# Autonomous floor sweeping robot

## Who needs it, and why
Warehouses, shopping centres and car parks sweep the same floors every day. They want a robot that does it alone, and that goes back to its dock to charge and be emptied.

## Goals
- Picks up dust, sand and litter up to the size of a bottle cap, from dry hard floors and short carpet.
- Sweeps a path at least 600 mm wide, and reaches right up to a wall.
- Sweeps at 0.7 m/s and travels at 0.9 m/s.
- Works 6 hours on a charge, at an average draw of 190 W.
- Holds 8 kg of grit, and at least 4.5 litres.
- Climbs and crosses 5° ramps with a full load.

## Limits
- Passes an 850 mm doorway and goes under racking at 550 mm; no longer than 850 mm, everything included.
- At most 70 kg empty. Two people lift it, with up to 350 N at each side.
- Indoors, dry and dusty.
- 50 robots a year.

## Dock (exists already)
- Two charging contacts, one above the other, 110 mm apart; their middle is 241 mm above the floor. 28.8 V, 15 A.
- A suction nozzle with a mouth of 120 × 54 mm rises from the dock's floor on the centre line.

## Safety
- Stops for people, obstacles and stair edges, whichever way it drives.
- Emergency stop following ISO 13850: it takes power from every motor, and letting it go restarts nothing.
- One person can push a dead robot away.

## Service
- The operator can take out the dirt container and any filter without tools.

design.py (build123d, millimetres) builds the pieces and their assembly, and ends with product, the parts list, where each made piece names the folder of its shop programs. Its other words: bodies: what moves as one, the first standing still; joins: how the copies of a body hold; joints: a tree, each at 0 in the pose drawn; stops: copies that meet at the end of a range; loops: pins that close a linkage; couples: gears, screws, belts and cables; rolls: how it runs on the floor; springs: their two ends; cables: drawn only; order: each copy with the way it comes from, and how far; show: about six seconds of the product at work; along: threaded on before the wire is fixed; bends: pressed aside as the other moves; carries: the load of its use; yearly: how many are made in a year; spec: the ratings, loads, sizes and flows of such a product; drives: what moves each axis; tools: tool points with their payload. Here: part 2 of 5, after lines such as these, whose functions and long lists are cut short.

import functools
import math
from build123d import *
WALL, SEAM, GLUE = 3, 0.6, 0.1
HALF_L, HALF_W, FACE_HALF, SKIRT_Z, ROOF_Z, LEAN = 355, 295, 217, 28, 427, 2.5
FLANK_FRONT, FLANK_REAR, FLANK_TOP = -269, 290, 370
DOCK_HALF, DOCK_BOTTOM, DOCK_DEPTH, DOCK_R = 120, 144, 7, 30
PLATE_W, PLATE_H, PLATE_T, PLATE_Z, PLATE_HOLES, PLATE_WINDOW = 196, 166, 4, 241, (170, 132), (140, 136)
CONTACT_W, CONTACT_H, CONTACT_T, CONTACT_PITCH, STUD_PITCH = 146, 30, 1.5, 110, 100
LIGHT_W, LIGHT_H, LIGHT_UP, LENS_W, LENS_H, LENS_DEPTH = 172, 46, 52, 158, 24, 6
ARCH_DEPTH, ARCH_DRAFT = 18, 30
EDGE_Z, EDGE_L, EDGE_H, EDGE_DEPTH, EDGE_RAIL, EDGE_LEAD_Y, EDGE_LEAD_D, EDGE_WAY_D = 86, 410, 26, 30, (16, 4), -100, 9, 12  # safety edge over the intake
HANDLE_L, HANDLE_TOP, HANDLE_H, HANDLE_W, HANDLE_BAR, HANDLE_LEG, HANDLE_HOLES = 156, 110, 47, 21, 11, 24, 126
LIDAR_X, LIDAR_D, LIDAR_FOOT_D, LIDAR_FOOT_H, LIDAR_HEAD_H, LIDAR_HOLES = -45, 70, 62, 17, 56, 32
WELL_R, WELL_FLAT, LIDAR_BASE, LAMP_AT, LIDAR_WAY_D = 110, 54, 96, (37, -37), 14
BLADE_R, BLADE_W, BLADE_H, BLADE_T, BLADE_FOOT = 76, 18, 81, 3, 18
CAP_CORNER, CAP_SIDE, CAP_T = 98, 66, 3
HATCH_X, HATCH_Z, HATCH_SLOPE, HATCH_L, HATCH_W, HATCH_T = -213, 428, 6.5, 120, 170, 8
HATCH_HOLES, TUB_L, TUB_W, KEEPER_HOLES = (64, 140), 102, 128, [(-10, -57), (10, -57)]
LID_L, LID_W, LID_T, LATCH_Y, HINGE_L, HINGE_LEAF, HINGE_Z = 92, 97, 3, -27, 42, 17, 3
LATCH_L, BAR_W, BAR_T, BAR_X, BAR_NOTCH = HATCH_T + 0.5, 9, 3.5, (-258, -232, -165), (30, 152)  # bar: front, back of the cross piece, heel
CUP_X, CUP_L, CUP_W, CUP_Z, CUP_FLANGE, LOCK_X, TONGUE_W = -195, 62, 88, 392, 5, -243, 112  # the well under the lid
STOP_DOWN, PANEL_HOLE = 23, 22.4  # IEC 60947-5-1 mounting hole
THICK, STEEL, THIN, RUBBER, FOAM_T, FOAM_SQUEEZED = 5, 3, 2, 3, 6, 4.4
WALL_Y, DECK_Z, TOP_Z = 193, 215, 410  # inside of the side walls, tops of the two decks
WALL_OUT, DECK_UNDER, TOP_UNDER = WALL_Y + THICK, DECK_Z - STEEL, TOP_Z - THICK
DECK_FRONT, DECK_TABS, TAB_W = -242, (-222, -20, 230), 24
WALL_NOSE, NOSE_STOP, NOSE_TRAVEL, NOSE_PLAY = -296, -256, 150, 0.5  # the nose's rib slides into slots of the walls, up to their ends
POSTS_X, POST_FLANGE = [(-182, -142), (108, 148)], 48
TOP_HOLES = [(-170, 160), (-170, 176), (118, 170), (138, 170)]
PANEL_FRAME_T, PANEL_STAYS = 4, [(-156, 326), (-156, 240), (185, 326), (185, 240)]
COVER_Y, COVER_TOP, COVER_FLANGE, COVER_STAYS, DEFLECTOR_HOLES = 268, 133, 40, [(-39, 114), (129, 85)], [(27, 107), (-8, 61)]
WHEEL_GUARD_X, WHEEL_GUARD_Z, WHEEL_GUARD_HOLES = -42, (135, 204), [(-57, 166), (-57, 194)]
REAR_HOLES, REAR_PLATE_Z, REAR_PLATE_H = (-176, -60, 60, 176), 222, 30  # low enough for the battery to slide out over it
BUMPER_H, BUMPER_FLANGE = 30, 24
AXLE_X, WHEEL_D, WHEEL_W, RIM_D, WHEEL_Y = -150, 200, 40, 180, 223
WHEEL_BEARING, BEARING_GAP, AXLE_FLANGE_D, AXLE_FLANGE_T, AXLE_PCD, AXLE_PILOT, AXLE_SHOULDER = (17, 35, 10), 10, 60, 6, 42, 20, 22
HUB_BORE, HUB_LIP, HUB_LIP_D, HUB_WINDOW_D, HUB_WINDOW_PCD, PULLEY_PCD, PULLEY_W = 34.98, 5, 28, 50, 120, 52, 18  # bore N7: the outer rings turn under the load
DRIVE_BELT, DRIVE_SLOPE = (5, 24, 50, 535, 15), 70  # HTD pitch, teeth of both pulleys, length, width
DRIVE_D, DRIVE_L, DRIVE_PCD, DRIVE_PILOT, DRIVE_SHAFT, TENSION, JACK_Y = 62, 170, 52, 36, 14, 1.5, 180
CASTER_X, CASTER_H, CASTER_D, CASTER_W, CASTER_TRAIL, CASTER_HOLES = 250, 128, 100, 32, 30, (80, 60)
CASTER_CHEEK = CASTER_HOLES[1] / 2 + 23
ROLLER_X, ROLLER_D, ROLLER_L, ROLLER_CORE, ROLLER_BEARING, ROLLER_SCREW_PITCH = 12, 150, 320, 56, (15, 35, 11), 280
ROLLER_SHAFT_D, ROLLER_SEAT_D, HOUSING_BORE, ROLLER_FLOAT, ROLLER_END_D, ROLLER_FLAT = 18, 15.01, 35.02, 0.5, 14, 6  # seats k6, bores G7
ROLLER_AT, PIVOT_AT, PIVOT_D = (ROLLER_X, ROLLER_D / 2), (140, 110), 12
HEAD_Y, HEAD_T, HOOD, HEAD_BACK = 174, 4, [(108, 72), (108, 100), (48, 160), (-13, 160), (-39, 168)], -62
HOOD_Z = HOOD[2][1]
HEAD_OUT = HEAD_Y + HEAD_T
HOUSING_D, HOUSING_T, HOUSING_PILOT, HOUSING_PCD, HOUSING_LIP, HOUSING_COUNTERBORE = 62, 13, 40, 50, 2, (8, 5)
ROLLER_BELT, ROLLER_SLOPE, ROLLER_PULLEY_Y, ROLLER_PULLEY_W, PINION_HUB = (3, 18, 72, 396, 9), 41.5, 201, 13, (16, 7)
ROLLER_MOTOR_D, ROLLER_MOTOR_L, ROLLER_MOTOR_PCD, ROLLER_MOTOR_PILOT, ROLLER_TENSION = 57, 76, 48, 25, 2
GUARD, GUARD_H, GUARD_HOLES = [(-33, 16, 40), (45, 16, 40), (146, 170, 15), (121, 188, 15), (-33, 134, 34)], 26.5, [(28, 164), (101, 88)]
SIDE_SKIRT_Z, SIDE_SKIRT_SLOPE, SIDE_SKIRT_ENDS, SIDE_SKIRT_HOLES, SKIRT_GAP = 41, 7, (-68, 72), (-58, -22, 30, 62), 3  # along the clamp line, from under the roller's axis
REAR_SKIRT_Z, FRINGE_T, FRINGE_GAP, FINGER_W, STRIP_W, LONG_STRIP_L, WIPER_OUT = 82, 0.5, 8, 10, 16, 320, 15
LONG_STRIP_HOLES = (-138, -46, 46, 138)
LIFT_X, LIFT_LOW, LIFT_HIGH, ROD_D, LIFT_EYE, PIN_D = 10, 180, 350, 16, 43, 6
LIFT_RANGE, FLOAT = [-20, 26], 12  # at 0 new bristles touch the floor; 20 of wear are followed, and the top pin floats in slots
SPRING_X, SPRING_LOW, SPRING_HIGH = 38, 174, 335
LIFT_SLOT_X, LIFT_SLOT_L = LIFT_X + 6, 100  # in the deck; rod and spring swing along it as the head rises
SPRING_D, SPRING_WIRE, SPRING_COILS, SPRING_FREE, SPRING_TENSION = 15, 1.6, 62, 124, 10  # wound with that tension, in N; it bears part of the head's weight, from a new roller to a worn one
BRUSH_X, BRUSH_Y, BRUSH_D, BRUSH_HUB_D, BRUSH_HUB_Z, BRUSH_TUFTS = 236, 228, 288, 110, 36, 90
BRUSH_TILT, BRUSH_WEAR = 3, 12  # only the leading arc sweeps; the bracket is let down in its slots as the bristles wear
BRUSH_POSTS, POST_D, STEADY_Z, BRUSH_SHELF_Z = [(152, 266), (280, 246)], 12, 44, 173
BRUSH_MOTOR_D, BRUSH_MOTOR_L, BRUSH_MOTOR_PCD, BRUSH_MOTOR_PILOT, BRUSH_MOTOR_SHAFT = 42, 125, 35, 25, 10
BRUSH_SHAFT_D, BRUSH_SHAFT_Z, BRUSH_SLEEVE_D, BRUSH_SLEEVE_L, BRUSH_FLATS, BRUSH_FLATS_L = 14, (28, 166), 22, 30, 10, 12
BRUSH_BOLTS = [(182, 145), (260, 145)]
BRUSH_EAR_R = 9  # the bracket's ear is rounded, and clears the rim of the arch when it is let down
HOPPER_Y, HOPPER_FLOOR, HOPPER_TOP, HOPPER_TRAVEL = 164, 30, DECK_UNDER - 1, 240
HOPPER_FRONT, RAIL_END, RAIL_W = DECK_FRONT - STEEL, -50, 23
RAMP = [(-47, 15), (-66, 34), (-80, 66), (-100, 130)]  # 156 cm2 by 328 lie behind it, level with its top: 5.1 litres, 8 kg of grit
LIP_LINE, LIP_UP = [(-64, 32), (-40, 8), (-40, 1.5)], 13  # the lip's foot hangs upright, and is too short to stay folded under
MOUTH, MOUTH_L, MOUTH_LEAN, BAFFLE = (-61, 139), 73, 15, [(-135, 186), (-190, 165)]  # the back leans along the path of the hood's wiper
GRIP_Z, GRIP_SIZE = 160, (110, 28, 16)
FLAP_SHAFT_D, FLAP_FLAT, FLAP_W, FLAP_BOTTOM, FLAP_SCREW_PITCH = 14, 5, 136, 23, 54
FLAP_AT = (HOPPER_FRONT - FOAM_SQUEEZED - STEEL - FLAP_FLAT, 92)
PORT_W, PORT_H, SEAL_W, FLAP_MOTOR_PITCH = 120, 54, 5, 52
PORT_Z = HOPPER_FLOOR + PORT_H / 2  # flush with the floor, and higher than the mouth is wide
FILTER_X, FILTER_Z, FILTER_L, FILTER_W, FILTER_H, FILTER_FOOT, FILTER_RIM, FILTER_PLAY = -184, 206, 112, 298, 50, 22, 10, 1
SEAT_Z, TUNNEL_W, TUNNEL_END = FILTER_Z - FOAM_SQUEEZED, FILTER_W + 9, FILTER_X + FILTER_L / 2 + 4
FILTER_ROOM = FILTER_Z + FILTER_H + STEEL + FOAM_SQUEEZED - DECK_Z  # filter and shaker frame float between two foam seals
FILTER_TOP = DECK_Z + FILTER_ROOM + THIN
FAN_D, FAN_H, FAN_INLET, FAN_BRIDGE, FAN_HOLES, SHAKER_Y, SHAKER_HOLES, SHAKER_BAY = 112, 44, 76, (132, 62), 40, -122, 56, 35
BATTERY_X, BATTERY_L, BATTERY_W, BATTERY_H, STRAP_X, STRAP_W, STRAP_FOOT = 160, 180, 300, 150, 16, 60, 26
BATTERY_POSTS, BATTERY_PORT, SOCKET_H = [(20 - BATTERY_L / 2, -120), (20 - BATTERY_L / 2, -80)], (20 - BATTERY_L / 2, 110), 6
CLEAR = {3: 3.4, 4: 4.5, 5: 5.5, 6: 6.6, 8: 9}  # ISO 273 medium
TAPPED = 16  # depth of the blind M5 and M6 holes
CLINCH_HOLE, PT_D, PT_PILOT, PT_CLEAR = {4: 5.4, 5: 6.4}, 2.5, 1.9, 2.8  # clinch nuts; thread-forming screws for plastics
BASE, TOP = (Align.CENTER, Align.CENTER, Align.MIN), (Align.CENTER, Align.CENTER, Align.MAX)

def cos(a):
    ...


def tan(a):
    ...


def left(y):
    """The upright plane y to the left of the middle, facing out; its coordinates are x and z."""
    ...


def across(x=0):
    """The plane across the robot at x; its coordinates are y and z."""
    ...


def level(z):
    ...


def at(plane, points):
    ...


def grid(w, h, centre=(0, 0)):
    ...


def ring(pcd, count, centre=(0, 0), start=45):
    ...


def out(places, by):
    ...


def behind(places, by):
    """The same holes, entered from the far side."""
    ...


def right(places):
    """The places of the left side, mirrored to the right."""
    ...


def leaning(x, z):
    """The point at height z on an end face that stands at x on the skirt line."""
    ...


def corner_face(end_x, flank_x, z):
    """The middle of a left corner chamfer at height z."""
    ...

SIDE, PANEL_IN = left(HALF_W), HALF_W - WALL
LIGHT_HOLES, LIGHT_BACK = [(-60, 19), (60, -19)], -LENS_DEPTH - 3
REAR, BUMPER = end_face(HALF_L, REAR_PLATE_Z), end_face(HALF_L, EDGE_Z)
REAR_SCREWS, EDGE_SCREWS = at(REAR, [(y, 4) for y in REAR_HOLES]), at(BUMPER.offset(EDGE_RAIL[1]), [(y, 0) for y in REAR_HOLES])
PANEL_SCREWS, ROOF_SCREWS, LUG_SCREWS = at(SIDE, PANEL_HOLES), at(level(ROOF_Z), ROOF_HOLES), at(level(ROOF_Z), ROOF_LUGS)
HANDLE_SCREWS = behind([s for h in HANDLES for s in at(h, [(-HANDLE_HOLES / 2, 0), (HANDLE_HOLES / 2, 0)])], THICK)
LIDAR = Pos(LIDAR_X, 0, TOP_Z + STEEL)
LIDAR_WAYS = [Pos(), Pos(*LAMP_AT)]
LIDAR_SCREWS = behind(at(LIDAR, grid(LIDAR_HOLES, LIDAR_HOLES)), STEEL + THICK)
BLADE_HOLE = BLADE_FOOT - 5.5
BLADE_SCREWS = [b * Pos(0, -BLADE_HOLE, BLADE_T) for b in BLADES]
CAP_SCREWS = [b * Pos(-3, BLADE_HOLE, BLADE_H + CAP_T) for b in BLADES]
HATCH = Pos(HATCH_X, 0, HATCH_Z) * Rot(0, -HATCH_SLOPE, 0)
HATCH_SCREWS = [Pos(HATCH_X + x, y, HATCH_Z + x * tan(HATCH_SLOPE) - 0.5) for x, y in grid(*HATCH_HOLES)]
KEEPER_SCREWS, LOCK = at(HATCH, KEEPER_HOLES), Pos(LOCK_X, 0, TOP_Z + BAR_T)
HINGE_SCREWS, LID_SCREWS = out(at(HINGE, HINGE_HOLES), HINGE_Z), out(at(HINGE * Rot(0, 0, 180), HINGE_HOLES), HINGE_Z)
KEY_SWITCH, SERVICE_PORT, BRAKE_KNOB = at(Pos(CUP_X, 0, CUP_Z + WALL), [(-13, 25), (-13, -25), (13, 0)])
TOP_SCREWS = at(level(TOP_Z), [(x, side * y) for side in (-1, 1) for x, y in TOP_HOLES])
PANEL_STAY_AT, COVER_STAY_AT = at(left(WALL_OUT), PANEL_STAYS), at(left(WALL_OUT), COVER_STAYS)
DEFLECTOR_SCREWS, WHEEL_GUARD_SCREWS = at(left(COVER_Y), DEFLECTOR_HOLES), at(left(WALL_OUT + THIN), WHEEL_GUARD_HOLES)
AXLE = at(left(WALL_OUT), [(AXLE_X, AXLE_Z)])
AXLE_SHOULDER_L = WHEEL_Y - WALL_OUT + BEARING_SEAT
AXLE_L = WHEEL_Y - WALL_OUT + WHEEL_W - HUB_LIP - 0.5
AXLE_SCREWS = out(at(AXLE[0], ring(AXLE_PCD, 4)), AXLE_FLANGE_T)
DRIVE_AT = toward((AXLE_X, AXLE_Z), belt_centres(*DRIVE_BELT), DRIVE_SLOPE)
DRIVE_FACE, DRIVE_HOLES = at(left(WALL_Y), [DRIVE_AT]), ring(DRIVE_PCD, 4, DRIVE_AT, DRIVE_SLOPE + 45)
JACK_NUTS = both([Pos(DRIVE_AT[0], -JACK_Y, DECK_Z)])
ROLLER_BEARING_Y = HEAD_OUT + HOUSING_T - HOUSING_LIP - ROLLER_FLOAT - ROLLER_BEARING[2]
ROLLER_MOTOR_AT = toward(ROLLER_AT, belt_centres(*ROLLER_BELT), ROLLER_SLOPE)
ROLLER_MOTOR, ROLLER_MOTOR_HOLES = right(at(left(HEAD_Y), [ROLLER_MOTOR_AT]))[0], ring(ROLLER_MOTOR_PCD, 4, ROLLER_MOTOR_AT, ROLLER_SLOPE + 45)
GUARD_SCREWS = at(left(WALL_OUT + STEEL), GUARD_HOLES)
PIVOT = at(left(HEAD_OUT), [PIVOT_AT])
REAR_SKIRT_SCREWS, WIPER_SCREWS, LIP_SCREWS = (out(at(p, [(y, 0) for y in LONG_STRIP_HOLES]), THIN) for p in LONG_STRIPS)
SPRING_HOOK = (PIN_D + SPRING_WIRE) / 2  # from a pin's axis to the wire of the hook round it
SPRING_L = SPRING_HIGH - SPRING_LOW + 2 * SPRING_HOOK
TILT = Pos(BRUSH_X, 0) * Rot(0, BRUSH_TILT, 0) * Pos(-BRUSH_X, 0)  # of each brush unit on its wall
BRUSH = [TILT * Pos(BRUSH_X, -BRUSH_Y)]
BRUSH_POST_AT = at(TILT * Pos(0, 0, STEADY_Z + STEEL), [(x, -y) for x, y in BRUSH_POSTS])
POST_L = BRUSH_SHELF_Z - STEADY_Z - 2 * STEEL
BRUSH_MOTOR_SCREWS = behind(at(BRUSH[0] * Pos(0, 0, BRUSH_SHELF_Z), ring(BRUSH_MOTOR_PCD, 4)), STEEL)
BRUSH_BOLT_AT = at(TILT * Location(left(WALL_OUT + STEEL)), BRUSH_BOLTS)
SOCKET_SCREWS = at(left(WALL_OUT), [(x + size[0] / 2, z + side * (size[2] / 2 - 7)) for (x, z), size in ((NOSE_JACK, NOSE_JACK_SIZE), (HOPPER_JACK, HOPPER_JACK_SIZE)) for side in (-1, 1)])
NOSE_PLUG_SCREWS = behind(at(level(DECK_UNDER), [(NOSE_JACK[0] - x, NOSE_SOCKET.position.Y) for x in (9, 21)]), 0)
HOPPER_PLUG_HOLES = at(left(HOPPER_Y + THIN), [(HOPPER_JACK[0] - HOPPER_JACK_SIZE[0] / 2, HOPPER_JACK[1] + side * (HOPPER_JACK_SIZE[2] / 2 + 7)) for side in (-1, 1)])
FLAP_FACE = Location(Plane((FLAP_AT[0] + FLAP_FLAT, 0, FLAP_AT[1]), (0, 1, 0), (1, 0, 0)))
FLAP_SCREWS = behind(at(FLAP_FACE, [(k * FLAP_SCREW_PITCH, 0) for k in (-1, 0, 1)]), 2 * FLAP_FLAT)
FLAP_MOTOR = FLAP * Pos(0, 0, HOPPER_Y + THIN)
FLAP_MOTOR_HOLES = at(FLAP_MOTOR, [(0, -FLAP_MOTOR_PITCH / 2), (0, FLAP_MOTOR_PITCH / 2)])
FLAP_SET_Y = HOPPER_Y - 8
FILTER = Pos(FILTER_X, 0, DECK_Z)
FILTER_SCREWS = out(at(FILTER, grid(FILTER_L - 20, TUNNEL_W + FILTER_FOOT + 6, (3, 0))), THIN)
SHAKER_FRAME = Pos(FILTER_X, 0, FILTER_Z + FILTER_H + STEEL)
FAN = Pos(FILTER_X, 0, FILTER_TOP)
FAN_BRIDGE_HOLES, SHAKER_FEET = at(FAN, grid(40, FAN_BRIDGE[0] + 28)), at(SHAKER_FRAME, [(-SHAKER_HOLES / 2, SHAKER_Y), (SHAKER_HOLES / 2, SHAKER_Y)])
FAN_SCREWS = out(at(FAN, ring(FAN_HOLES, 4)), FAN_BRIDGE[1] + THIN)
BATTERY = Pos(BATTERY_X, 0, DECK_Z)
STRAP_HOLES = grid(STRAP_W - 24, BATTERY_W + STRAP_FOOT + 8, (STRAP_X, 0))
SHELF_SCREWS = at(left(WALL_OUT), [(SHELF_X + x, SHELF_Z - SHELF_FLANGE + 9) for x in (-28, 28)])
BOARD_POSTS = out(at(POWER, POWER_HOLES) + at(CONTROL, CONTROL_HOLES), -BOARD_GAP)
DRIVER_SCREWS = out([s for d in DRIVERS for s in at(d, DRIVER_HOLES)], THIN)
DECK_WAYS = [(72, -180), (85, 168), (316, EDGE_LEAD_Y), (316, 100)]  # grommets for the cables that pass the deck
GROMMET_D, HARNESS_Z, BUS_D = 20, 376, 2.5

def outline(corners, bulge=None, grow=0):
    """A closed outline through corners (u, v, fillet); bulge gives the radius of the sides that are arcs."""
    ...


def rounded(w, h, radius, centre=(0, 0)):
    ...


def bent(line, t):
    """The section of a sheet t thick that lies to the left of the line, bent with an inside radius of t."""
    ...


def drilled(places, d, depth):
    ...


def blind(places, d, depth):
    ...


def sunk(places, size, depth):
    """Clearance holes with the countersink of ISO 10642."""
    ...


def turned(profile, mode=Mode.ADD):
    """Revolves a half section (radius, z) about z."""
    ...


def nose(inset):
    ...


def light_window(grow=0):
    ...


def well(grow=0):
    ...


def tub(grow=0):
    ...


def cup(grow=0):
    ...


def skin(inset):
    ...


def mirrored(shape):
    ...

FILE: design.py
def make_light_bezel():
    with BuildPart() as part:
        extrude(light_window(), LIGHT_BACK)
        extrude(level(-WALL) * rounded(LIGHT_W + 9, LIGHT_H - 14, 2), -2)
        loft([light_window(-1.5), level(-LENS_DEPTH) * rounded(LENS_W + 0.4, LENS_H + 0.4, 3.2)], mode=Mode.SUBTRACT)
        extrude(rounded(LENS_W + 0.4, LENS_H + 0.4, 3.2), LIGHT_BACK, mode=Mode.SUBTRACT)
        blind(behind(at(Plane.XY, LIGHT_HOLES), -LIGHT_BACK), PT_PILOT, 5.6)
    return part.part


def make_front_plate():
    with BuildPart() as part:
        extrude(rounded(PLATE_W, PLATE_H, 22), PLATE_T)
        sunk(at(level(PLATE_T), grid(*PLATE_HOLES)), 4, PLATE_T)
        drilled(at(level(PLATE_T), grid(STUD_PITCH, CONTACT_PITCH)), 5.8, PLATE_T)
    return part.part


def make_charging_contact():
    with BuildPart() as part:
        extrude(rounded(CONTACT_W, CONTACT_H, 4), CONTACT_T)
    return part.part


def make_hatch_frame():
    with BuildPart() as part:
        extrude(HATCH * (Pos(0, 0, 1.5) * rounded(HATCH_L, HATCH_W, 37)), -16)
        fillet(part.faces().sort_by(Axis.Z)[-1].edges(), 2)
        extrude(HATCH * rounded(HATCH_L - 8, HATCH_W - 8, 33), 2, mode=Mode.SUBTRACT)
        add(skin(0), mode=Mode.SUBTRACT)
        add(tub_between(0, -HATCH_T))
        extrude(HATCH * Pos(0, 0, -HATCH_T) * keeper_outline(0.3), THIN, mode=Mode.SUBTRACT)
        sunk(KEEPER_SCREWS, 3, HATCH_T)
        extrude(HATCH * rounded(LID_L + 1.2, LID_W + 1.2, 21.6), -LID_T, mode=Mode.SUBTRACT)
        extrude(HATCH * rounded(LID_L - 8, LID_W - 8, 17), -HATCH_T - 1, mode=Mode.SUBTRACT)
        sunk(HATCH_SCREWS, PT_D, 14)
        with Locations(*HATCH_SCREWS):
            Cylinder(1.12 * PT_D, 3, align=BASE, mode=Mode.SUBTRACT)
        blind(out(HINGE_SCREWS, -HINGE_Z), PT_PILOT, 7)
    return part.part


def keeper_outline(grow=0):
    near, far = (8 - LID_W) / 2, KEEPER_HOLES[0][1] - 5
    return rounded(30 + 2 * grow, near - far + 2 * grow, 2, (0, (near + far) / 2))


def make_latch_keeper():
    with BuildPart() as part:
        extrude(keeper_outline(), THIN)
        drilled(at(Plane.XY, KEEPER_HOLES), 3, THIN)
    return part.part


def make_hatch_bar():
    """A U under the front shell. It takes the hatch's screws, its heels slide under the top shell, and the lock screw clamps it to the top deck"""
    tip, cross, heel = BAR_X
    with BuildPart() as part:
        with BuildSketch(level(TOP_Z)):
            with Locations(*[((tip + heel) / 2, side * HATCH_HOLES[1] / 2) for side in (-1, 1)]):
                Rectangle(heel - tip, BAR_W)
        extrude(amount=ROOF_Z - TOP_Z)
        extrude(left(0) * nose(WALL + 0.04), HALF_W, both=True, mode=Mode.INTERSECT)
        extrude(left(0) * outline([(heel - 7, ROOF_Z - WALL, 0), (heel, ROOF_Z - WALL - 3, 0), (heel, ROOF_Z, 0)]), HALF_W, both=True, mode=Mode.SUBTRACT)
        with BuildSketch(level(TOP_Z)):
            with Locations(*[(s.position.X, s.position.Y) for s in HATCH_SCREWS[2:]]):
                Rectangle(12, BAR_W)
        extrude(amount=ROOF_Z - TOP_Z)
        extrude(left(0) * nose(0.04), HALF_W, both=True, mode=Mode.INTERSECT)
        with Locations(((tip + cross) / 2, 0, TOP_Z)):
            Box(cross - tip, HATCH_HOLES[1], BAR_T, align=BASE)
        drilled([LOCK], CLEAR[5], BAR_T)
        drilled(HATCH_SCREWS, PT_PILOT, 24)
    return part.part


def tub_between(high, low):
    with BuildPart() as part:
        extrude(level(CUP_Z) * tub(), 50)
        split(bisect_by=Plane(HATCH).offset(high), keep=Keep.BOTTOM)
        split(bisect_by=Plane(HATCH).offset(low), keep=Keep.TOP)
    return part.part


def make_hatch_well():  # hangs in the top deck, and holds the key switch, the service socket and the brake release
    with BuildPart() as part:
        extrude(level(CUP_Z) * cup(), TOP_Z - CUP_Z)
        extrude(level(TOP_Z) * cup(CUP_FLANGE), THIN)
        extrude(level(CUP_Z + WALL) * cup(-WALL), 50, mode=Mode.SUBTRACT)
        drilled([KEY_SWITCH, SERVICE_PORT, BRAKE_KNOB], PANEL_HOLE, WALL)
    return part.part


def make_hatch_lid():
    with BuildPart() as part:
        extrude(rounded(LID_L, LID_W, 21), -LID_T)
        drilled([Pos(0, LATCH_Y)], 16.2, LID_T)
        drilled([HATCH.inverse() * s for s in LID_SCREWS], 3, 10)
    return part.part


def handle_profile():
    foot, top, inner = HANDLE_L / 2, HANDLE_TOP / 2, HANDLE_H - HANDLE_BAR
    return outline([(foot, 0, 0), (top, HANDLE_H, 6), (-top, HANDLE_H, 6), (-foot, 0, 0), (HANDLE_LEG - foot, 0, 0), (5 - top, inner, 7), (top - 5, inner, 7), (foot - HANDLE_LEG, 0, 0)])


HANDLE_EDGE = 1.5


def make_handle():
    with BuildPart() as part:
        extrude(Plane.XZ * handle_profile(), HANDLE_W / 2, both=True)
        cheeks = part.faces().filter_by(Axis.Y)
        chamfer([e for f in cheeks for e in f.edges()], HANDLE_EDGE)
        blind(behind(at(Plane.XY, [(-HANDLE_HOLES / 2, 0), (HANDLE_HOLES / 2, 0)]), 0), 6, TAPPED)
    return part.part


def make_lidar_plate():
    with BuildPart() as part:
        extrude(well(6), -STEEL)
        drilled([LIDAR.inverse() * s for s in LIDAR_SCREWS], CLEAR[4], 10)
        drilled([LIDAR.inverse() * s for s in BLADE_SCREWS], CLEAR[3], 10)
        drilled(LIDAR_WAYS, LIDAR_WAY_D, STEEL)
    return part.part


def make_lidar_base():
    with BuildPart() as part:
        extrude(rounded(LIDAR_BASE, LIDAR_BASE, 16), 11)
        fillet(part.faces().sort_by(Axis.Z)[-1].edges(), 2)
        extrude(level(11) * rounded(LIDAR_BASE - 16, LIDAR_BASE - 16, 28), 8)
        fillet(part.faces().sort_by(Axis.Z)[-1].edges(), 3)
        blind([Pos(0, 0, 19)], LIDAR_FOOT_D + 0.6, 19 - WALL)
        drilled(at(Plane.XY, grid(LIDAR_HOLES, LIDAR_HOLES)), CLEAR[4], WALL)
        with Locations(*LIDAR_WAYS):
            Cylinder(LIDAR_WAY_D / 2 - 0.3, STEEL + THICK + 1, align=TOP)  # these line the cable holes of the plates
        drilled(LIDAR_WAYS, 10.4, 11)
    return part.part


def make_lidar_blade():
    with BuildPart() as part:
        extrude(across() * bent([(-BLADE_FOOT, 0), (BLADE_T / 2, 0), (BLADE_T / 2, BLADE_H - BLADE_T), (BLADE_FOOT, BLADE_H - BLADE_T)], BLADE_T), BLADE_W, both=True)
        half = BLADE_W / 2
        edge = [(-half, -1), (half + 3, -1), (half + 3, 12), (half - 3, BLADE_H - 12), (half - 3, BLADE_H + 1), (-half - 2, BLADE_H + 1), (-half - 2, BLADE_H - 12), (-half, 12)]
        extrude(Plane.XZ * outline([(u, v, 0) for u, v in edge]), BLADE_FOOT, both=True, mode=Mode.INTERSECT)
        with BuildSketch(Plane.XZ):
            with Locations((-3.5, 26), (4, 26), (0, 39), (-4.5, 52), (2, 52)):
                SlotOverall(11, 3, rotation=90)
        extrude(amount=BLADE_T, both=True, mode=Mode.SUBTRACT)
        drilled([Pos(0, -BLADE_HOLE)], CLEAR[3], 5)
        drilled([Pos(-3, BLADE_HOLE, BLADE_H)], 3, 5)
    return part.part


def make_lidar_cap():
    rise, chord = CAP_SIDE - CAP_CORNER / 2, CAP_CORNER * math.sqrt(3)
    with BuildPart() as part:
        extrude(outline([(u, v, 22) for u, v in ring(2 * CAP_CORNER, 3, start=0)], dict.fromkeys(range(3), -(chord**2 / 8 / rise + rise / 2))), CAP_T)
        sunk([(LIDAR * Pos(0, 0, BLADE_H)).inverse() * s for s in CAP_SCREWS], 3, CAP_T)
    return part.part


# ================================================================ frame
def inside_tail(z, gap=0):
    """The point at height z on the back of the rear shell, or so far inside it."""
    return leaning(HALF_L, z)[0] - WALL - gap, z


def side_wall():
    (front0, front1), (rear0, rear1) = POSTS_X
    bumper, bracket, slot = EDGE_Z - BUMPER_H / 2 + 2, REAR_PLATE_Z + REAR_PLATE_H / 2, DECK_Z + NOSE_PLAY
    edge = [(-204, 60, 14), (ROLLER_X - 16, 60, 4), (ROLLER_X - 16, 120, 13), (ROLLER_X + 12, 120, 13), (ROLLER_X + 20, 60, 4), (156, 60, 10), (168, 128, 10), (290, 128, 16),
            (320, bumper, 6), (*inside_tail(bumper, 0.6), 2), (*inside_tail(bracket, 0.6), 2), (200, 256, 20), (200, 342, 10), (rear1, 366, 10), (rear1, TOP_Z, 0), (rear0, TOP_Z, 0),
            (rear0, 342, 16), (front1, 342, 16), (front1, TOP_Z, 0), (front0, TOP_Z, 0), (front0, 274, 20), (NOSE_STOP, 268, 10), (WALL_NOSE, 234, 6),
            (WALL_NOSE, slot + 4, 1), (WALL_NOSE + 8, slot, 0), (NOSE_STOP, slot, 0), (NOSE_STOP, DECK_UNDER, 0), (WALL_NOSE + 8, DECK_UNDER, 0), (WALL_NOSE, DECK_UNDER - 4, 1),
            (WALL_NOSE, 196, 6), (-204, 178, 16)]
    with BuildPart() as part:
        extrude(across() * bent([(-WALL_OUT + POST_FLANGE, TOP_UNDER), (-WALL_OUT, TOP_UNDER), (-WALL_OUT, 50)], THICK), HALF_L, both=True)
        extrude(left(0) * outline(edge), HALF_W, mode=Mode.INTERSECT)
        with BuildSketch(left(WALL_OUT)):
            with Locations((62, 279)):
                RectangleRounded(206, 86, 18)
            with Locations((247, 182)):
                RectangleRounded(150, 34, 14)
            with Locations(ROLLER_MOTOR_AT):
                Circle(31)
            with Locations(*[(x, DECK_UNDER + THICK / 2) for x in DECK_TABS]):
                Rectangle(TAB_W + 0.5, THICK)  # the deck's tab lies on the lower edge, and the weld fills the rest
            with Locations(DRIVE_AT):
                SlotCenterToCenter(2 * TENSION, DRIVE_PILOT + 0.4, DRIVE_SLOPE)
            with Locations(*DRIVE_HOLES):
                SlotCenterToCenter(2 * TENSION, CLEAR[5], DRIVE_SLOPE)
        extrude(amount=-THICK, mode=Mode.SUBTRACT)
        drilled(AXLE, AXLE_PILOT + 0.3, THICK)
        drilled(AXLE_SCREWS + BRUSH_BOLT_AT + TOP_SCREWS[:len(TOP_HOLES)], 5, 12)
        drilled(PANEL_STAY_AT + COVER_STAY_AT + WHEEL_GUARD_SCREWS, 4, THICK + THIN)
        drilled(SHELF_SCREWS, CLEAR[4], THICK)
        drilled(out(PIVOT, WALL_OUT - HEAD_OUT), CLEAR[6], THICK)
    return part.part


def make_left_wall():
    with BuildPart() as part:
        add(side_wall())
        drilled(SOCKET_SCREWS, CLEAR[4], THICK)
    return part.part


def make_right_wall():
    with BuildPart() as part:
        add(mirrored(side_wall()))
        drilled(right(GUARD_SCREWS), 4, STEEL + THICK)
    return part.part


def symmetric(half):
    return outline(half + [(x, -y, r) for x, y, r in half[::-1]])


def make_deck():
    tail = inside_tail(DECK_Z, STEEL + 0.05)[0]
    with BuildPart() as part:
        extrude(level(DECK_UNDER) * symmetric([(TUNNEL_END, -TUNNEL_W / 2, 4), (DECK_FRONT, -TUNNEL_W / 2, 2), (DECK_FRONT, -WALL_Y, 0), (tail, -WALL_Y, 0)]), STEEL)
        with BuildSketch(level(DECK_UNDER)):
            with Locations(*[(x, side * (WALL_Y + THICK / 2)) for x in DECK_TABS for side in (-1, 1)]):
                Rectangle(TAB_W, THICK)
        extrude(amount=STEEL)
        with BuildSketch(level(DECK_UNDER)):
            with Locations((LIFT_SLOT_X, 0)):
                RectangleRounded(LIFT_SLOT_L, LIFT_EYE + 1, 6)
            with Locations((BATTERY_X - 34, -66), (BATTERY_X - 34, 66)):
                RectangleRounded(96, 100, 12)
        extrude(amount=STEEL, mode=Mode.SUBTRACT)
        drilled(at(level(DECK_Z), DECK_WAYS), GROMMET_D, STEEL)
        drilled(at(level(DECK_Z), grid(*CASTER_HOLES, (CASTER_X, 0))), 22, STEEL)  # for the socket on the caster's nuts
        drilled(at(BATTERY, STRAP_HOLES) + JACK_NUTS, CLINCH_HOLE[5], 6)
        drilled(FILTER_SCREWS + DRIVER_SCREWS + BOARD_POSTS[:4], 3, 6)
    return part.part


def make_hopper_rail():
    with BuildPart() as part:
        Box(RAIL_END - DECK_FRONT, RAIL_W, STEEL, align=TOP)
    return part.part


def make_front_bracket():
    with BuildPart() as part:
        extrude(rounded(PLATE_W, PLATE_H - 10, 12), -STEEL)
        for v in (-CONTACT_PITCH / 2, CONTACT_PITCH / 2):
            extrude(rounded(STUD_PITCH + 30, 28, 10, (0, v)), -STEEL, mode=Mode.SUBTRACT)
        drilled(at(Plane.XY, grid(*PLATE_HOLES)), CLINCH_HOLE[4], STEEL)
    return part.part


def make_nose_rib():
    """Carries the nose. Its forks straddle the walls, its wings back the corners of the shell, and its rear edge keeps the hopper in."""
    tip, back, fork = leaning(-HALF_L, DECK_Z)[0] + DOCK_DEPTH + WALL + STEEL + 0.05, HOPPER_FRONT - NOSE_PLAY, (-WALL_OUT - NOSE_PLAY, NOSE_PLAY - WALL_Y)
    corner = [(p.position.X, p.position.Y, 2) for p in at(corner_face(-HALF_L, FLANK_FRONT, DECK_Z).offset(-WALL - 0.3), [(22, 0), (44, 0)])]
    half = [(tip, -96, 0), (-300, -132, 8), (-300, -206, 6), (-282, -218, 6), (-278, -258, 6), *corner, (-263, -276, 3), (-259, -216, 6), (-240, -212, 3), (-240, fork[0] - 4, 1),
            (-247, fork[0], 0), (NOSE_STOP, fork[0], 0), (NOSE_STOP, fork[1], 0), (back - 4, fork[1], 0), (back, fork[1] + 3, 0)]
    with BuildPart() as part:
        extrude(level(DECK_UNDER) * symmetric(half), STEEL)
        drilled(NOSE_PLUG_SCREWS, CLEAR[4], STEEL)
    return part.part


def make_rear_bracket():
    with BuildPart() as part:
        extrude(rounded(2 * WALL_Y, REAR_PLATE_H, 2), -STEEL)
        drilled([Location(REAR).inverse() * s for s in REAR_SCREWS], CLINCH_HOLE[4], STEEL)
    return part.part


def make_bumper_bar():
    """Backs the safety edge and the lower edge of the rear shell from wall to wall."""
    low, high = 2 - BUMPER_H / 2, 2 + BUMPER_H / 2
    with BuildPart() as part:
        extrude(across() * bent([(high, -BUMPER_FLANGE), (high, 0), (low, 0)], STEEL), WALL_Y, both=True)
        drilled(at(Plane.XY, [(y, 0) for y in REAR_HOLES]), CLINCH_HOLE[4], STEEL)
        drilled([Pos(EDGE_LEAD_Y, 0)], EDGE_LEAD_D, STEEL)
    return part.part


def make_caster_bracket():
    side, height = CASTER_CHEEK, DECK_UNDER - CASTER_H
    with BuildPart() as part:
        extrude(across() * bent([(-side, height), (-side, 0), (side, 0), (side, height)], STEEL), CASTER_HOLES[0] / 2 + 15, both=True)
        drilled(at(Plane.XY, grid(*CASTER_HOLES)), CLEAR[8], STEEL)
    return part.part


def make_caster_gusset():
    with BuildPart() as part:
        extrude(outline([(CASTER_CHEEK, CASTER_H + 10, 0), (WALL_Y, DECK_UNDER - 28, 0), (WALL_Y, DECK_UNDER, 0), (CASTER_CHEEK, DECK_UNDER, 0)]), STEEL / 2, both=True)
    return part.part


def make_lift_bracket():
    height, spring = LIFT_HIGH - DECK_Z, (SPRING_X - LIFT_X, SPRING_HIGH - DECK_Z)
    with BuildPart() as part:
        extrude(outline([(-26, 0, 0), (spring[0] + 11, 0, 0), (spring[0] + 11, spring[1] + 10, 10), (12, height + FLOAT + 13, 10), (-13, height + FLOAT + 13, 10)]), STEEL)
        with BuildSketch():
            with Locations((0, height + FLOAT / 2)):
                SlotCenterToCenter(FLOAT, PIN_D + 0.3, 90)
            with Locations((9, 62)):
                SlotOverall(88, 30, 90)
        extrude(amount=STEEL, mode=Mode.SUBTRACT)
        drilled([Pos(*spring)], PIN_D + 0.3, STEEL)
    return part.part

def make_top_deck():
    """Its tongue carries the well and the lock screw; its rear corners leave the driver a way to the battery strap."""
    half = [(LOCK_X - 12, -TONGUE_W / 2, 16), (-182, -TONGUE_W / 2, 4), (-182, -200, 8), (-152, -228, 8), (150, -228, 8), (150, -157, 4), (204, -157, 8), (230, -112, 8)]
    with BuildPart() as part:
        extrude(level(TOP_UNDER) * symmetric(half), THICK)
        extrude(level(TOP_UNDER) * cup(0.3), THICK, mode=Mode.SUBTRACT)
        extrude(level(TOP_UNDER) * rounded(44, 84, 20, (BATTERY_X + BATTERY_POSTS[0][0], -100)), THICK, mode=Mode.SUBTRACT)  # for the spanner on the battery's posts
        drilled([LOCK], 5, BAR_T + THICK)
        drilled(TOP_SCREWS, CLEAR[5], THICK)
        drilled(HANDLE_SCREWS, CLEAR[6], THICK)
        drilled(LIDAR_SCREWS, CLEAR[4], THICK)
        drilled(BLADE_SCREWS + ROOF_SCREWS + LUG_SCREWS, 3, ROOF_Z - TOP_UNDER)
        drilled([LIDAR * way for way in LIDAR_WAYS], LIDAR_WAY_D, STEEL + THICK)
    return part.part


def make_left_panel_frame():
    edge = [(-170, 44, 8), (-142, 44, 8), (-142, 342, 8), (172, 342, 8), (172, 228, 8), (198, 228, 8), (198, 326, 8), (238, 326, 4), (238, 341, 4), (182, 364, 30),
            (-176, 364, 40), (-222, 351, 3), (-222, 339, 3), (-170, 339, 6)]
    with BuildPart() as part:
        extrude(left(PANEL_IN) * outline(edge), -PANEL_FRAME_T)
        drilled(PANEL_SCREWS, 3, 8)
        sunk(out(PANEL_STAY_AT, PANEL_IN - WALL_OUT), 4, PANEL_FRAME_T)
    return part.part


def make_right_panel_frame():
    return mirrored(make_left_panel_frame())


def make_left_arch_cover():
    edge = [(-76, 26, 4), (-6, 26, 4), (32, 73, 8), (146, 73, 4), (146, COVER_TOP + 1, 0), (-49, COVER_TOP + 1, 0), (-49, 112, 6)]
    with BuildPart() as part:
        extrude(across() * bent([(COVER_FLANGE - COVER_Y, COVER_TOP), (-COVER_Y, COVER_TOP), (-COVER_Y, 20)], THIN), 150, both=True)
        extrude(left(0) * outline(edge), HALF_W, mode=Mode.INTERSECT)
        drilled(at(left(COVER_Y), COVER_STAYS), CLEAR[4], THIN)
        drilled(DEFLECTOR_SCREWS, CLEAR[3], THIN)
    return part.part


def make_right_arch_cover():
    return mirrored(make_left_arch_cover())


def make_deflector():
    """Shields the wheel from what the side brush throws."""
    with BuildPart() as part:
        extrude(outline([(-47, 42, 6), (116, 42, 4), (112, 76, 3), (140, 76, 4), (140, 123, 6), (-47, 123, 6)]), STEEL)
        drilled(at(Plane.XY, COVER_STAYS), CLEAR[4], STEEL)
        drilled(at(Plane.XY, DEFLECTOR_HOLES), 3, STEEL)
    return part.part


def make_left_wheel_guard():
    """Shuts the way from the arch to the tyre and the drive belt."""
    low, high = WHEEL_GUARD_Z
    edge = [(-WALL_OUT, low, 0), (-WALL_OUT, high, 0), (4 - PANEL_IN, high, 4), (4 - PANEL_IN, low + 18, 4), (ARCH_DEPTH - PANEL_IN, low, 4)]
    with BuildPart() as part:
        extrude(level(low) * bent([(WHEEL_GUARD_X, -HALF_W), (WHEEL_GUARD_X, -WALL_OUT), (WHEEL_GUARD_HOLES[0][0] - 8, -WALL_OUT)], THIN), high - low)
        extrude(across() * outline(edge), HALF_L, both=True, mode=Mode.INTERSECT)
        drilled(WHEEL_GUARD_SCREWS, CLEAR[4], THIN)
    return part.part


def make_right_wheel_guard():
    return mirrored(make_left_wheel_guard())


# ================================================================ wheels
def stub_axle_profile():
    seat, pilot, shoulder, flange = WHEEL_BEARING[0] / 2 - 0.005, AXLE_PILOT / 2, AXLE_SHOULDER / 2, AXLE_FLANGE_D / 2
    return [(0, -STEEL), (pilot - 0.5, -STEEL), (pilot, 0.5 - STEEL), (pilot, 0), (flange, 0), (flange, AXLE_FLANGE_T), (shoulder, AXLE_FLANGE_T),
            (shoulder, AXLE_SHOULDER_L), (seat, AXLE_SHOULDER_L), (seat, AXLE_L - 1), (seat - 1, AXLE_L), (0, AXLE_L)]


def make_stub_axle():
    with BuildPart() as part:
        turned(stub_axle_profile())
        blind([Pos(0, 0, AXLE_L)], 6, TAPPED)
        sunk(at(level(AXLE_FLANGE_T), ring(AXLE_PCD, 4)), 5, AXLE_FLANGE_T)
    return part.part


HUB_WINDOWS = ring(HUB_WINDOW_PCD, 6, start=0)


def wheel_hub_profile():
    bore, rim, floor = HUB_BORE / 2, RIM_D / 2, WHEEL_W - HUB_LIP
    return [(bore + 1, 0), (rim - 1, 0), (rim, 1), (rim, WHEEL_W - 1), (rim - 1, WHEEL_W), (HUB_LIP_D / 2, WHEEL_W), (HUB_LIP_D / 2, floor), (bore, floor), (bore, 1)]


def make_wheel_hub():
    with BuildPart() as part:
        turned(wheel_hub_profile())
        drilled(at(Plane.XY, HUB_WINDOWS), HUB_WINDOW_D, WHEEL_W)
        blind(behind(at(Plane.XY, ring(PULLEY_PCD, 4)), 0), 5, TAPPED)
    return part.part


def sleeve(bore, outside, length):
    with BuildPart() as part:
        Cylinder(outside / 2, length, align=BASE)
        Hole(bore / 2)
    return part.part


INNER_SPACER, OUTER_SPACER, AXLE_WASHER = (WHEEL_BEARING[0] + 0.2, AXLE_SHOULDER, BEARING_GAP), (30, WHEEL_BEARING[1] - 0.2, BEARING_GAP), (CLEAR[6], AXLE_SHOULDER, 3)


def make_inner_spacer():
    return sleeve(*INNER_SPACER)


def make_outer_spacer():
    return sleeve(*OUTER_SPACER)


def make_axle_washer():
    return sleeve(*AXLE_WASHER)


# ================================================================ roller head
def on_skirt_line(x, up=0):
    """The point at x of the side skirt's clamp line, or so far above it."""
    return x, SIDE_SKIRT_Z - (x - ROLLER_X) * tan(SIDE_SKIRT_SLOPE) + up


SKIRT_HOLES = [on_skirt_line(ROLLER_X + u * cos(SIDE_SKIRT_SLOPE)) for u in SIDE_SKIRT_HOLES]


def make_head_plate():
    """Its lower edge comes level with the floor as the roller wears, and stays clear of the side brush."""
    under, gate = -STRIP_W / 2 - 1, (ROLLER_X - 11.5, ROLLER_X + 11.5)
    edge = [(*on_skirt_line(HEAD_BACK, under), 4), (*on_skirt_line(gate[0], under), 2), (gate[0], ROLLER_AT[1], 0), (gate[1], ROLLER_AT[1], 0), (*on_skirt_line(gate[1], under), 2),
            (*on_skirt_line(ROLLER_X + SIDE_SKIRT_ENDS[1], under), 6), (112, 60, 10), (112, 80, 12), (158, 92, 16), (158, 130, 16), (140, 195, 24), (80, 195, 24), (60, HOOD_Z + 4, 12),
            (HOOD[-2][0], HOOD_Z + 4, 10), (HOOD[-1][0], HOOD[-1][1] + 3, 4), (HEAD_BACK, HOOD_Z + 4, 6)]
    with BuildPart() as part:
        extrude(outline(edge), HEAD_T)
        with BuildSketch():
            with Locations(ROLLER_MOTOR_AT):
                SlotCenterToCenter(2 * ROLLER_TENSION, ROLLER_MOTOR_PILOT + 0.3, ROLLER_SLOPE)
            with Locations(*ROLLER_MOTOR_HOLES):
                SlotCenterToCenter(2 * ROLLER_TENSION, CLEAR[4], ROLLER_SLOPE)
        extrude(amount=HEAD_T, mode=Mode.SUBTRACT)
        drilled([Pos(*ROLLER_AT)], HOUSING_PILOT + 0.3, HEAD_T)
        drilled([Pos(*PIVOT_AT)], PIVOT_D + 4, HEAD_T)
        drilled(at(Plane.XY, ring(HOUSING_PCD, 3, ROLLER_AT, 90)), 4, HEAD_T)
        drilled(at(Plane.XY, SKIRT_HOLES), CLEAR[4], HEAD_T)
    return part.part


def make_hood():
    with BuildPart() as part:
        extrude(left(0) * bent(HOOD, THIN), HEAD_Y, both=True)
        drilled(REAR_SKIRT_SCREWS + WIPER_SCREWS, CLINCH_HOLE[4], 8)
    return part.part


def make_lift_lug():
    height, spring = LIFT_LOW - HOOD_Z, (SPRING_X - LIFT_X, SPRING_LOW - HOOD_Z)
    with BuildPart() as part:
        extrude(outline([(-20, 0, 0), (spring[0] + 8, 0, 0), (spring[0] + 8, spring[1] + 8, 7), (8, height + 9, 7), (-8, height + 9, 7)]), STEEL)
        drilled([Pos(0, height), Pos(*spring)], PIN_D + 0.3, STEEL)
    return part.part


def make_head_spring():
    with BuildPart() as part:
        add(sleeve(SPRING_D - 2 * SPRING_WIRE, SPRING_D, SPRING_L))
        drilled(at(Plane.XZ, [(0, SPRING_HOOK), (0, SPRING_L - SPRING_HOOK)]), PIN_D + 0.05, SPRING_D)
    return part.part


HOUSING_HOLES = ring(HOUSING_PCD, 3, start=90)


def bearing_housing_profile():
    bore, pilot, rim, floor, lip = HOUSING_BORE / 2, HOUSING_PILOT / 2, HOUSING_D / 2, HOUSING_T - HOUSING_LIP, HUB_LIP_D / 2
    return [(bore + 0.5, -2), (pilot - 0.5, -2), (pilot, -1.5), (pilot, 0), (rim, 0), (rim, HOUSING_T), (lip, HOUSING_T), (lip, floor), (bore, floor), (bore, -1.5)]


def make_bearing_housing():
    with BuildPart() as part:
        turned(bearing_housing_profile())
        drilled(at(Plane.XY, HOUSING_HOLES), CLEAR[4], HOUSING_T)
        blind(at(level(HOUSING_T), HOUSING_HOLES), *HOUSING_COUNTERBORE)
    return part.part


ROLLER_SHAFT_Z, ROLLER_FLAT_L = (-ROLLER_PULLEY_Y - ROLLER_PULLEY_W, HEAD_OUT + HOUSING_T - 1), 16


def roller_shaft_profile():
    """The bearings are pressed up to its shoulders; their outer rings slide in the housings, with end float for the width of the welded head."""
    (low, high), r, seat, end = ROLLER_SHAFT_Z, ROLLER_SHAFT_D / 2, ROLLER_SEAT_D / 2, ROLLER_END_D / 2 - 0.015
    return [(0, low), (end - 0.5, low), (end, low + 0.5), (end, -high), (seat, 0.5 - high), (seat, -ROLLER_BEARING_Y), (r, -ROLLER_BEARING_Y), (r, ROLLER_BEARING_Y),
            (seat, ROLLER_BEARING_Y), (seat, high - 0.5), (seat - 0.5, high), (0, high)]


def make_roller_shaft():
    with BuildPart() as part:
        turned(roller_shaft_profile())
        with Locations((0, ROLLER_FLAT, ROLLER_SHAFT_Z[0])):
            Box(20, 5, ROLLER_FLAT_L, align=(Align.CENTER, Align.MIN, Align.MIN), mode=Mode.SUBTRACT)
        drilled(at(Plane.XZ, [(0, -ROLLER_SCREW_PITCH / 2), (0, ROLLER_SCREW_PITCH / 2)]), 5, ROLLER_SHAFT_D)
    return part.part


def rod_profile(d, low, high):
    return [(0, low), (d / 2 - 0.5, low), (d / 2, low + 0.5), (d / 2, high - 0.5), (d / 2 - 0.5, high), (0, high)]


def tapped_rod(d, low, high):
    with BuildPart() as part:
        turned(rod_profile(d, low, high))
        blind([Pos(0, 0, high), *behind([Pos()], -low)], 6, TAPPED)
    return part.part


def make_pivot_axle():
    return tapped_rod(PIVOT_D, -WALL_Y, WALL_Y)


def pivot_bush_profile():
    bore, seat, length = PIVOT_D / 2 + 0.1, PIVOT_D / 2 + 2.03, WALL_Y - HEAD_OUT - 0.5
    return [(bore, -HEAD_T), (seat - 0.4, -HEAD_T), (seat, 0.4 - HEAD_T), (seat, 0), (11, 0), (11, length), (bore, length)]


def make_pivot_bush():
    """Shut in between head plate and wall."""
    with BuildPart() as part:
        turned(pivot_bush_profile())
    return part.part


def make_belt_guard():
    with BuildPart() as part:
        extrude(outline(GUARD), -GUARD_H)
        with Locations(*GUARD_HOLES):
            Cylinder(11, STEEL, align=TOP)
        extrude(outline(GUARD, grow=-THIN), THIN - GUARD_H, mode=Mode.SUBTRACT)
        drilled(at(Plane.XY, GUARD_HOLES), CLEAR[4], STEEL)
    return part.part


def flat_strip(u0, u1, v0, v1, t, holes, d=CLEAR[4]):
    with BuildPart() as part:
        extrude(rounded(u1 - u0, v1 - v0, 2, ((u0 + u1) / 2, (v0 + v1) / 2)), t)
        drilled([Pos(u, 0) for u in holes], d, t)
    return part.part


def make_side_skirt():
    """Its slots let it be set up as far as the head comes down."""
    back, ahead = (ROLLER_X + u for u in SIDE_SKIRT_ENDS)
    top = [(*on_skirt_line(x, up), 2) for x, up in ((ahead, 8), (ROLLER_X + 16, 8), (ROLLER_X + 12, 2), (ROLLER_X - 12, 2), (ROLLER_X - 16, 8), (back, 8))]
    with BuildPart() as part:
        extrude(outline([(back, SKIRT_GAP, 6), (ahead, SKIRT_GAP, 6), *top]), RUBBER)
        with BuildSketch():
            for x, z in SKIRT_HOLES:
                wear = LIFT_RANGE[0] * (PIVOT_AT[0] - x) / (PIVOT_AT[0] - LIFT_X)
                with Locations((x, z + wear / 2)):
                    SlotCenterToCenter(-wear, CLEAR[4], 90)
        extrude(amount=RUBBER, mode=Mode.SUBTRACT)
    return part.part


def make_short_strip():
    return flat_strip(*SIDE_SKIRT_ENDS, -STRIP_W / 2, STRIP_W / 2, STEEL, SIDE_SKIRT_HOLES, 4)


def make_rear_skirt():
    """A fringe of thin fingers, which a bottle cap lifts with less than its own drag on the floor."""
    free = REAR_SKIRT_Z - FRINGE_GAP - STRIP_W / 2 - 2
    with BuildPart() as part:
        add(flat_strip(-LONG_STRIP_L / 2, LONG_STRIP_L / 2, FRINGE_GAP - REAR_SKIRT_Z, STRIP_W / 2, FRINGE_T, LONG_STRIP_HOLES))
        with BuildSketch():
            with Locations((0, FRINGE_GAP - REAR_SKIRT_Z)), GridLocations(FINGER_W, 0, LONG_STRIP_L // FINGER_W - 1, 1):
                SlotOverall(2 * free, 1, 90)
        extrude(amount=FRINGE_T, mode=Mode.SUBTRACT)
    return part.part


def make_hood_wiper():
    """Shuts the gap between the hood and the hopper's back, at every working height of the head."""
    return flat_strip(1 - HOPPER_Y, HOPPER_Y - 1, -STRIP_W / 2 - 2 - WIPER_OUT, STRIP_W / 2, THIN, LONG_STRIP_HOLES)


def make_long_strip():
    return flat_strip(-LONG_STRIP_L / 2, LONG_STRIP_L / 2, -STRIP_W / 2, STRIP_W / 2, THIN, LONG_STRIP_HOLES)


# ================================================================ hopper, filter and fan
def make_hopper_lip():
    with BuildPart() as part:
        extrude(left(0) * bent(LIP_LINE, THIN), HOPPER_Y - 1, both=True)
        drilled(LIP_SCREWS, CLEAR[4], 8)
    return part.part


def make_hopper_ramp():
    """Follows the roller, and ends as the weir."""
    with BuildPart() as part:
        extrude(left(0) * bent(RAMP, THIN), HOPPER_Y, both=True)
        drilled(LIP_SCREWS, CLINCH_HOLE[4], 8)
    return part.part


def make_hopper_tray():
    end = sum(RAMP[0]) - THIN / cos(45) - HOPPER_FLOOR
    with BuildPart() as part:
        with Locations((DECK_FRONT, 0, HOPPER_FLOOR)):
            Box(end - DECK_FRONT, 2 * HOPPER_Y, THIN, align=(Align.MIN, Align.CENTER, Align.MAX))
    return part.part


def make_hopper_front():
    """Closes the filter housing too, and stops against the deck."""
    low = FLAP_BOTTOM - 1
    with BuildPart() as part:
        extrude(rounded(2 * HOPPER_Y, FILTER_TOP - low, 3, (0, (FILTER_TOP + low) / 2)), STEEL)
        extrude(rounded(PORT_W, PORT_H, 4, (0, PORT_Z)), STEEL, mode=Mode.SUBTRACT)
    return part.part


def make_hopper_grip():
    with BuildPart() as part:
        extrude(across() * hat(*GRIP_SIZE), 10, both=True)
    return part.part


def make_hopper_back():
    """Closes the hopper over its mouth."""
    with BuildPart() as part:
        Box(MOUTH_L, 2 * HOPPER_Y, THIN, align=(Align.MIN, Align.CENTER, Align.MIN))
    return part.part


def make_hopper_baffle():
    """Turns thrown litter away from the filter."""
    with BuildPart() as part:
        extrude(left(0) * bent([*BAFFLE[::-1], (BAFFLE[0][0], SEAT_Z - THIN)], THIN), HOPPER_Y, both=True)
    return part.part


def filter_window(grow=0):
    return rounded(FILTER_L - 2 * FILTER_RIM + 2 * grow, FILTER_W - 2 * FILTER_RIM + 2 * grow, 2 + grow)


def make_filter_seat():
    """Three tabs and the hopper's front locate the filter."""
    front, back, side, tab = DECK_FRONT - FILTER_X, FILTER_L / 2 + FILTER_PLAY, FILTER_W / 2 + FILTER_PLAY, 20
    with BuildPart() as part:
        extrude(symmetric([(front, -HOPPER_Y, 0), (-33, -HOPPER_Y, 0), (-33, THIN - side, 0), (33, THIN - side, 0), (33, -HOPPER_Y, 0), (back - THIN, -HOPPER_Y, 0)]), -THIN)
        extrude(across() * bent([(side, tab), (side, 0), (-side, 0), (-side, tab)], THIN), 30, both=True)
        extrude(left(0) * bent([(back, tab), (back, 0), (0, 0)], THIN), side - 20, both=True)
        extrude(filter_window(), -THIN, mode=Mode.SUBTRACT)
    return part.part


def hopper_side(shaft_hole, nuts):
    """Hangs on the rail by its flange."""
    x0, ear, (toe, low) = HOPPER_FRONT - 2, FLAP_AT[0] - 13, RAMP[0]
    edge = [(x0, FLAP_BOTTOM - 1, 4), (toe - 30, FLAP_BOTTOM + 2, 10), (toe - 4, low - 3, 3), (toe + 5, low - 3, 3), (toe + 5, 36, 10), (MOUTH[0] + 2, 66, 10), (MOUTH[0] + 2, MOUTH[1], 10),
            (RAIL_END + 10, 196, 2), (RAIL_END, 200, 2), (RAIL_END, DECK_Z, 0), (x0, DECK_Z, 0), (x0, FLAP_AT[1] + 48, 8), (ear, FLAP_AT[1] + 36, 8), (ear, FLAP_AT[1] - 36, 8), (x0, FLAP_AT[1] - 48, 8)]
    with BuildPart() as part:
        extrude(across() * bent([(-HOPPER_Y, 5), (-HOPPER_Y, HOPPER_TOP), (1 - WALL_Y, HOPPER_TOP)], THIN), 300, both=True)
        extrude(left(0) * outline(edge), HALF_W, mode=Mode.INTERSECT)
        drilled([FLAP_MOTOR], shaft_hole, THIN)
        if nuts:
            drilled(nuts, CLINCH_HOLE[4], THIN)
    return part.part


def make_left_hopper_side():
    return hopper_side(FLAP_SHAFT_D + 1, FLAP_MOTOR_HOLES + HOPPER_PLUG_HOLES)


def make_right_hopper_side():
    return mirrored(hopper_side(10, []))


FLAP_ENDS, FLAP_JOURNAL_D, FLAP_JOURNAL_L, FLAP_BORE = (1.3 - HOPPER_Y, HOPPER_Y + 1.5), 8, 8, (6.05, 15)


def flap_shaft_profile():
    (low, high), r, journal = FLAP_ENDS, FLAP_SHAFT_D / 2, FLAP_JOURNAL_D / 2 - 0.03
    return [*rod_profile(2 * journal, low - FLAP_JOURNAL_L, low)[:3], (journal, low), (r, low), *rod_profile(2 * r, low, high)[3:]]


def make_flap_shaft():
    r = FLAP_SHAFT_D / 2
    with BuildPart() as part:
        turned(flap_shaft_profile())
        blind([Pos(0, 0, FLAP_ENDS[1])], *FLAP_BORE)
        with Locations((FLAP_FLAT + 2, 0), (-FLAP_FLAT - 2, 0)):
            Box(4, 20, FLAP_W + 2, mode=Mode.SUBTRACT)
        drilled(at(Plane.YZ, [(0, k * FLAP_SCREW_PITCH) for k in (-1, 0, 1)]), CLEAR[3], FLAP_SHAFT_D)
        blind(at(Plane.XZ.offset(r), [(0, FLAP_SET_Y)]), 4, r)
    return part.part


def make_flap():
    """Opens the port to the nozzle that rises from the dock's floor."""
    height = FLAP_AT[1] + 7 - FLAP_BOTTOM
    with BuildPart() as part:
        extrude(rounded(FLAP_W, height, 5, (0, 7 - height / 2)), STEEL)
        drilled([FLAP_FACE.inverse() * s for s in FLAP_SCREWS], 3, 2 * FLAP_FLAT + STEEL)
    return part.part


def make_flap_seal():
    with BuildPart() as part:
        extrude(rounded(PORT_W + 2 * SEAL_W, PORT_H + 2 * SEAL_W, 4 + SEAL_W), FOAM_T)
        extrude(rounded(PORT_W, PORT_H, 4), FOAM_T, mode=Mode.SUBTRACT)
    return part.part


SHAKER_BAR = SHAKER_BAY + FILTER_RIM + SEAL_W / 2 - FILTER_W / 2


def make_filter_seal():
    """The same foam. Its cross bar shuts the shaker's bay off from the fan."""
    with BuildPart() as part:
        extrude(filter_window(SEAL_W), -FOAM_T)
        extrude(filter_window(), -FOAM_T, mode=Mode.SUBTRACT)
        with Locations((0, SHAKER_BAR)):
            Box(FILTER_L - 2 * FILTER_RIM, SEAL_W, FOAM_T, align=TOP)
    return part.part


def make_shaker_frame():
    """Lies hard on the filter's rim, which slides in under it. With filter and shaker it weighs 0.55 kg, so that 25 N shake them at over 4 g."""
    start, end = SHAKER_BAR + SEAL_W / 2, FILTER_W / 2 - FILTER_RIM
    with BuildPart() as part:
        extrude(rounded(FILTER_L - 2, FILTER_W, 4), -STEEL)
        extrude(rounded(FILTER_L - 2 * FILTER_RIM, end - start, 2, (0, (start + end) / 2)), -STEEL, mode=Mode.SUBTRACT)
        drilled([SHAKER_FRAME.inverse() * s for s in SHAKER_FEET], 4, STEEL)
    return part.part


def hat(width, height, foot):
    """A hat section on z = 0, so wide and high inside."""
    w = width / 2
    return bent([(-w - foot, 0), (-w, 0), (-w, height), (w, height), (w, 0), (w + foot, 0)], THIN)


def make_filter_housing():
    """A tunnel, open toward the nose."""
    front, back = DECK_FRONT + 0.5 - FILTER_X, TUNNEL_END - FILTER_X
    with BuildPart() as part:
        extrude(across(front) * hat(TUNNEL_W, FILTER_ROOM, FILTER_FOOT + 1), back - front - THIN - 0.5)
        extrude(left(0) * bent([(0, FILTER_ROOM), (back, FILTER_ROOM), (back, 0.5)], THIN), TUNNEL_W / 2 - THIN - 0.5, both=True)
        extrude(level(FILTER_ROOM) * rounded(SHAKER_HOLES + 22, SHAKER_BAY - 2, 4, (0, SHAKER_Y)), THIN, mode=Mode.SUBTRACT)
        drilled([Pos(0, 0, FILTER_ROOM)], FAN_INLET, THIN)
        drilled([FILTER.inverse() * s for s in FILTER_SCREWS], CLEAR[3], THIN)
        drilled([FILTER.inverse() * s for s in FAN_BRIDGE_HOLES], CLINCH_HOLE[4], THIN)
    return part.part


def make_fan_bridge():
    with BuildPart() as part:
        extrude(across() * hat(*FAN_BRIDGE, 22), 30, both=True)
        drilled([FAN.inverse() * s for s in FAN_BRIDGE_HOLES + FAN_SCREWS], CLEAR[4], THIN)
        drilled([Pos(0, 0, FAN_BRIDGE[1])], 14, THIN)
    return part.part


# ================================================================ side brushes
def make_left_brush_bracket():
    upright = lambda places: [TILT.inverse() * p for p in places]
    start, end, ear = BRUSH_POSTS[0][0] - 10, BRUSH_POSTS[1][0] + 11, BRUSH_POSTS[0][1] + BRUSH_EAR_R
    with BuildPart() as part:
        extrude(across(start) * bent([(-WALL_OUT, 134), (-WALL_OUT, BRUSH_SHELF_Z), (-ear, BRUSH_SHELF_Z)], STEEL), end - start)
        fillet(part.edges().filter_by(Axis.Z).sort_by_distance((start, -ear, BRUSH_SHELF_Z))[0], BRUSH_EAR_R)
        extrude(level(BRUSH_SHELF_Z) * outline([(170, -280, 0), (300, -280, 0), (300, -257, 0), (180, -257, 8)]), -STEEL, mode=Mode.SUBTRACT)
        with BuildSketch(left(WALL_OUT)):
            with Locations(*[(x, z + BRUSH_WEAR / 2) for x, z in BRUSH_BOLTS]):
                SlotCenterToCenter(BRUSH_WEAR, CLEAR[5], 90)
        extrude(amount=STEEL, mode=Mode.SUBTRACT)
        drilled(upright(BRUSH_MOTOR_SCREWS), CLEAR[4], STEEL)
        drilled(upright(out(BRUSH, BRUSH_SHELF_Z)), BRUSH_MOTOR_PILOT + 0.3, STEEL)
        drilled(upright(out(BRUSH_POST_AT, POST_L)), CLEAR[6], STEEL)
    return part.part


def make_right_brush_bracket():
    return mirrored(make_left_brush_bracket())


def make_steady_plate():
    (x0, y0), (x1, y1) = posts = [(x - BRUSH_X, y - BRUSH_Y) for x, y in BRUSH_POSTS]
    with BuildPart() as part:
        extrude(outline([(x0 - 10, y0 + 10, 9), (x0 - 10, y0 - 9, 9), (0, -22, 20), (x1 + 10, y1 - 10, 9), (x1 + 10, y1 + 10, 9)]), STEEL / 2, both=True)
        drilled(at(Plane.XY, posts), CLEAR[6], STEEL)
        drilled([Pos()], BRUSH_SHAFT_D + 2, STEEL)
    return part.part
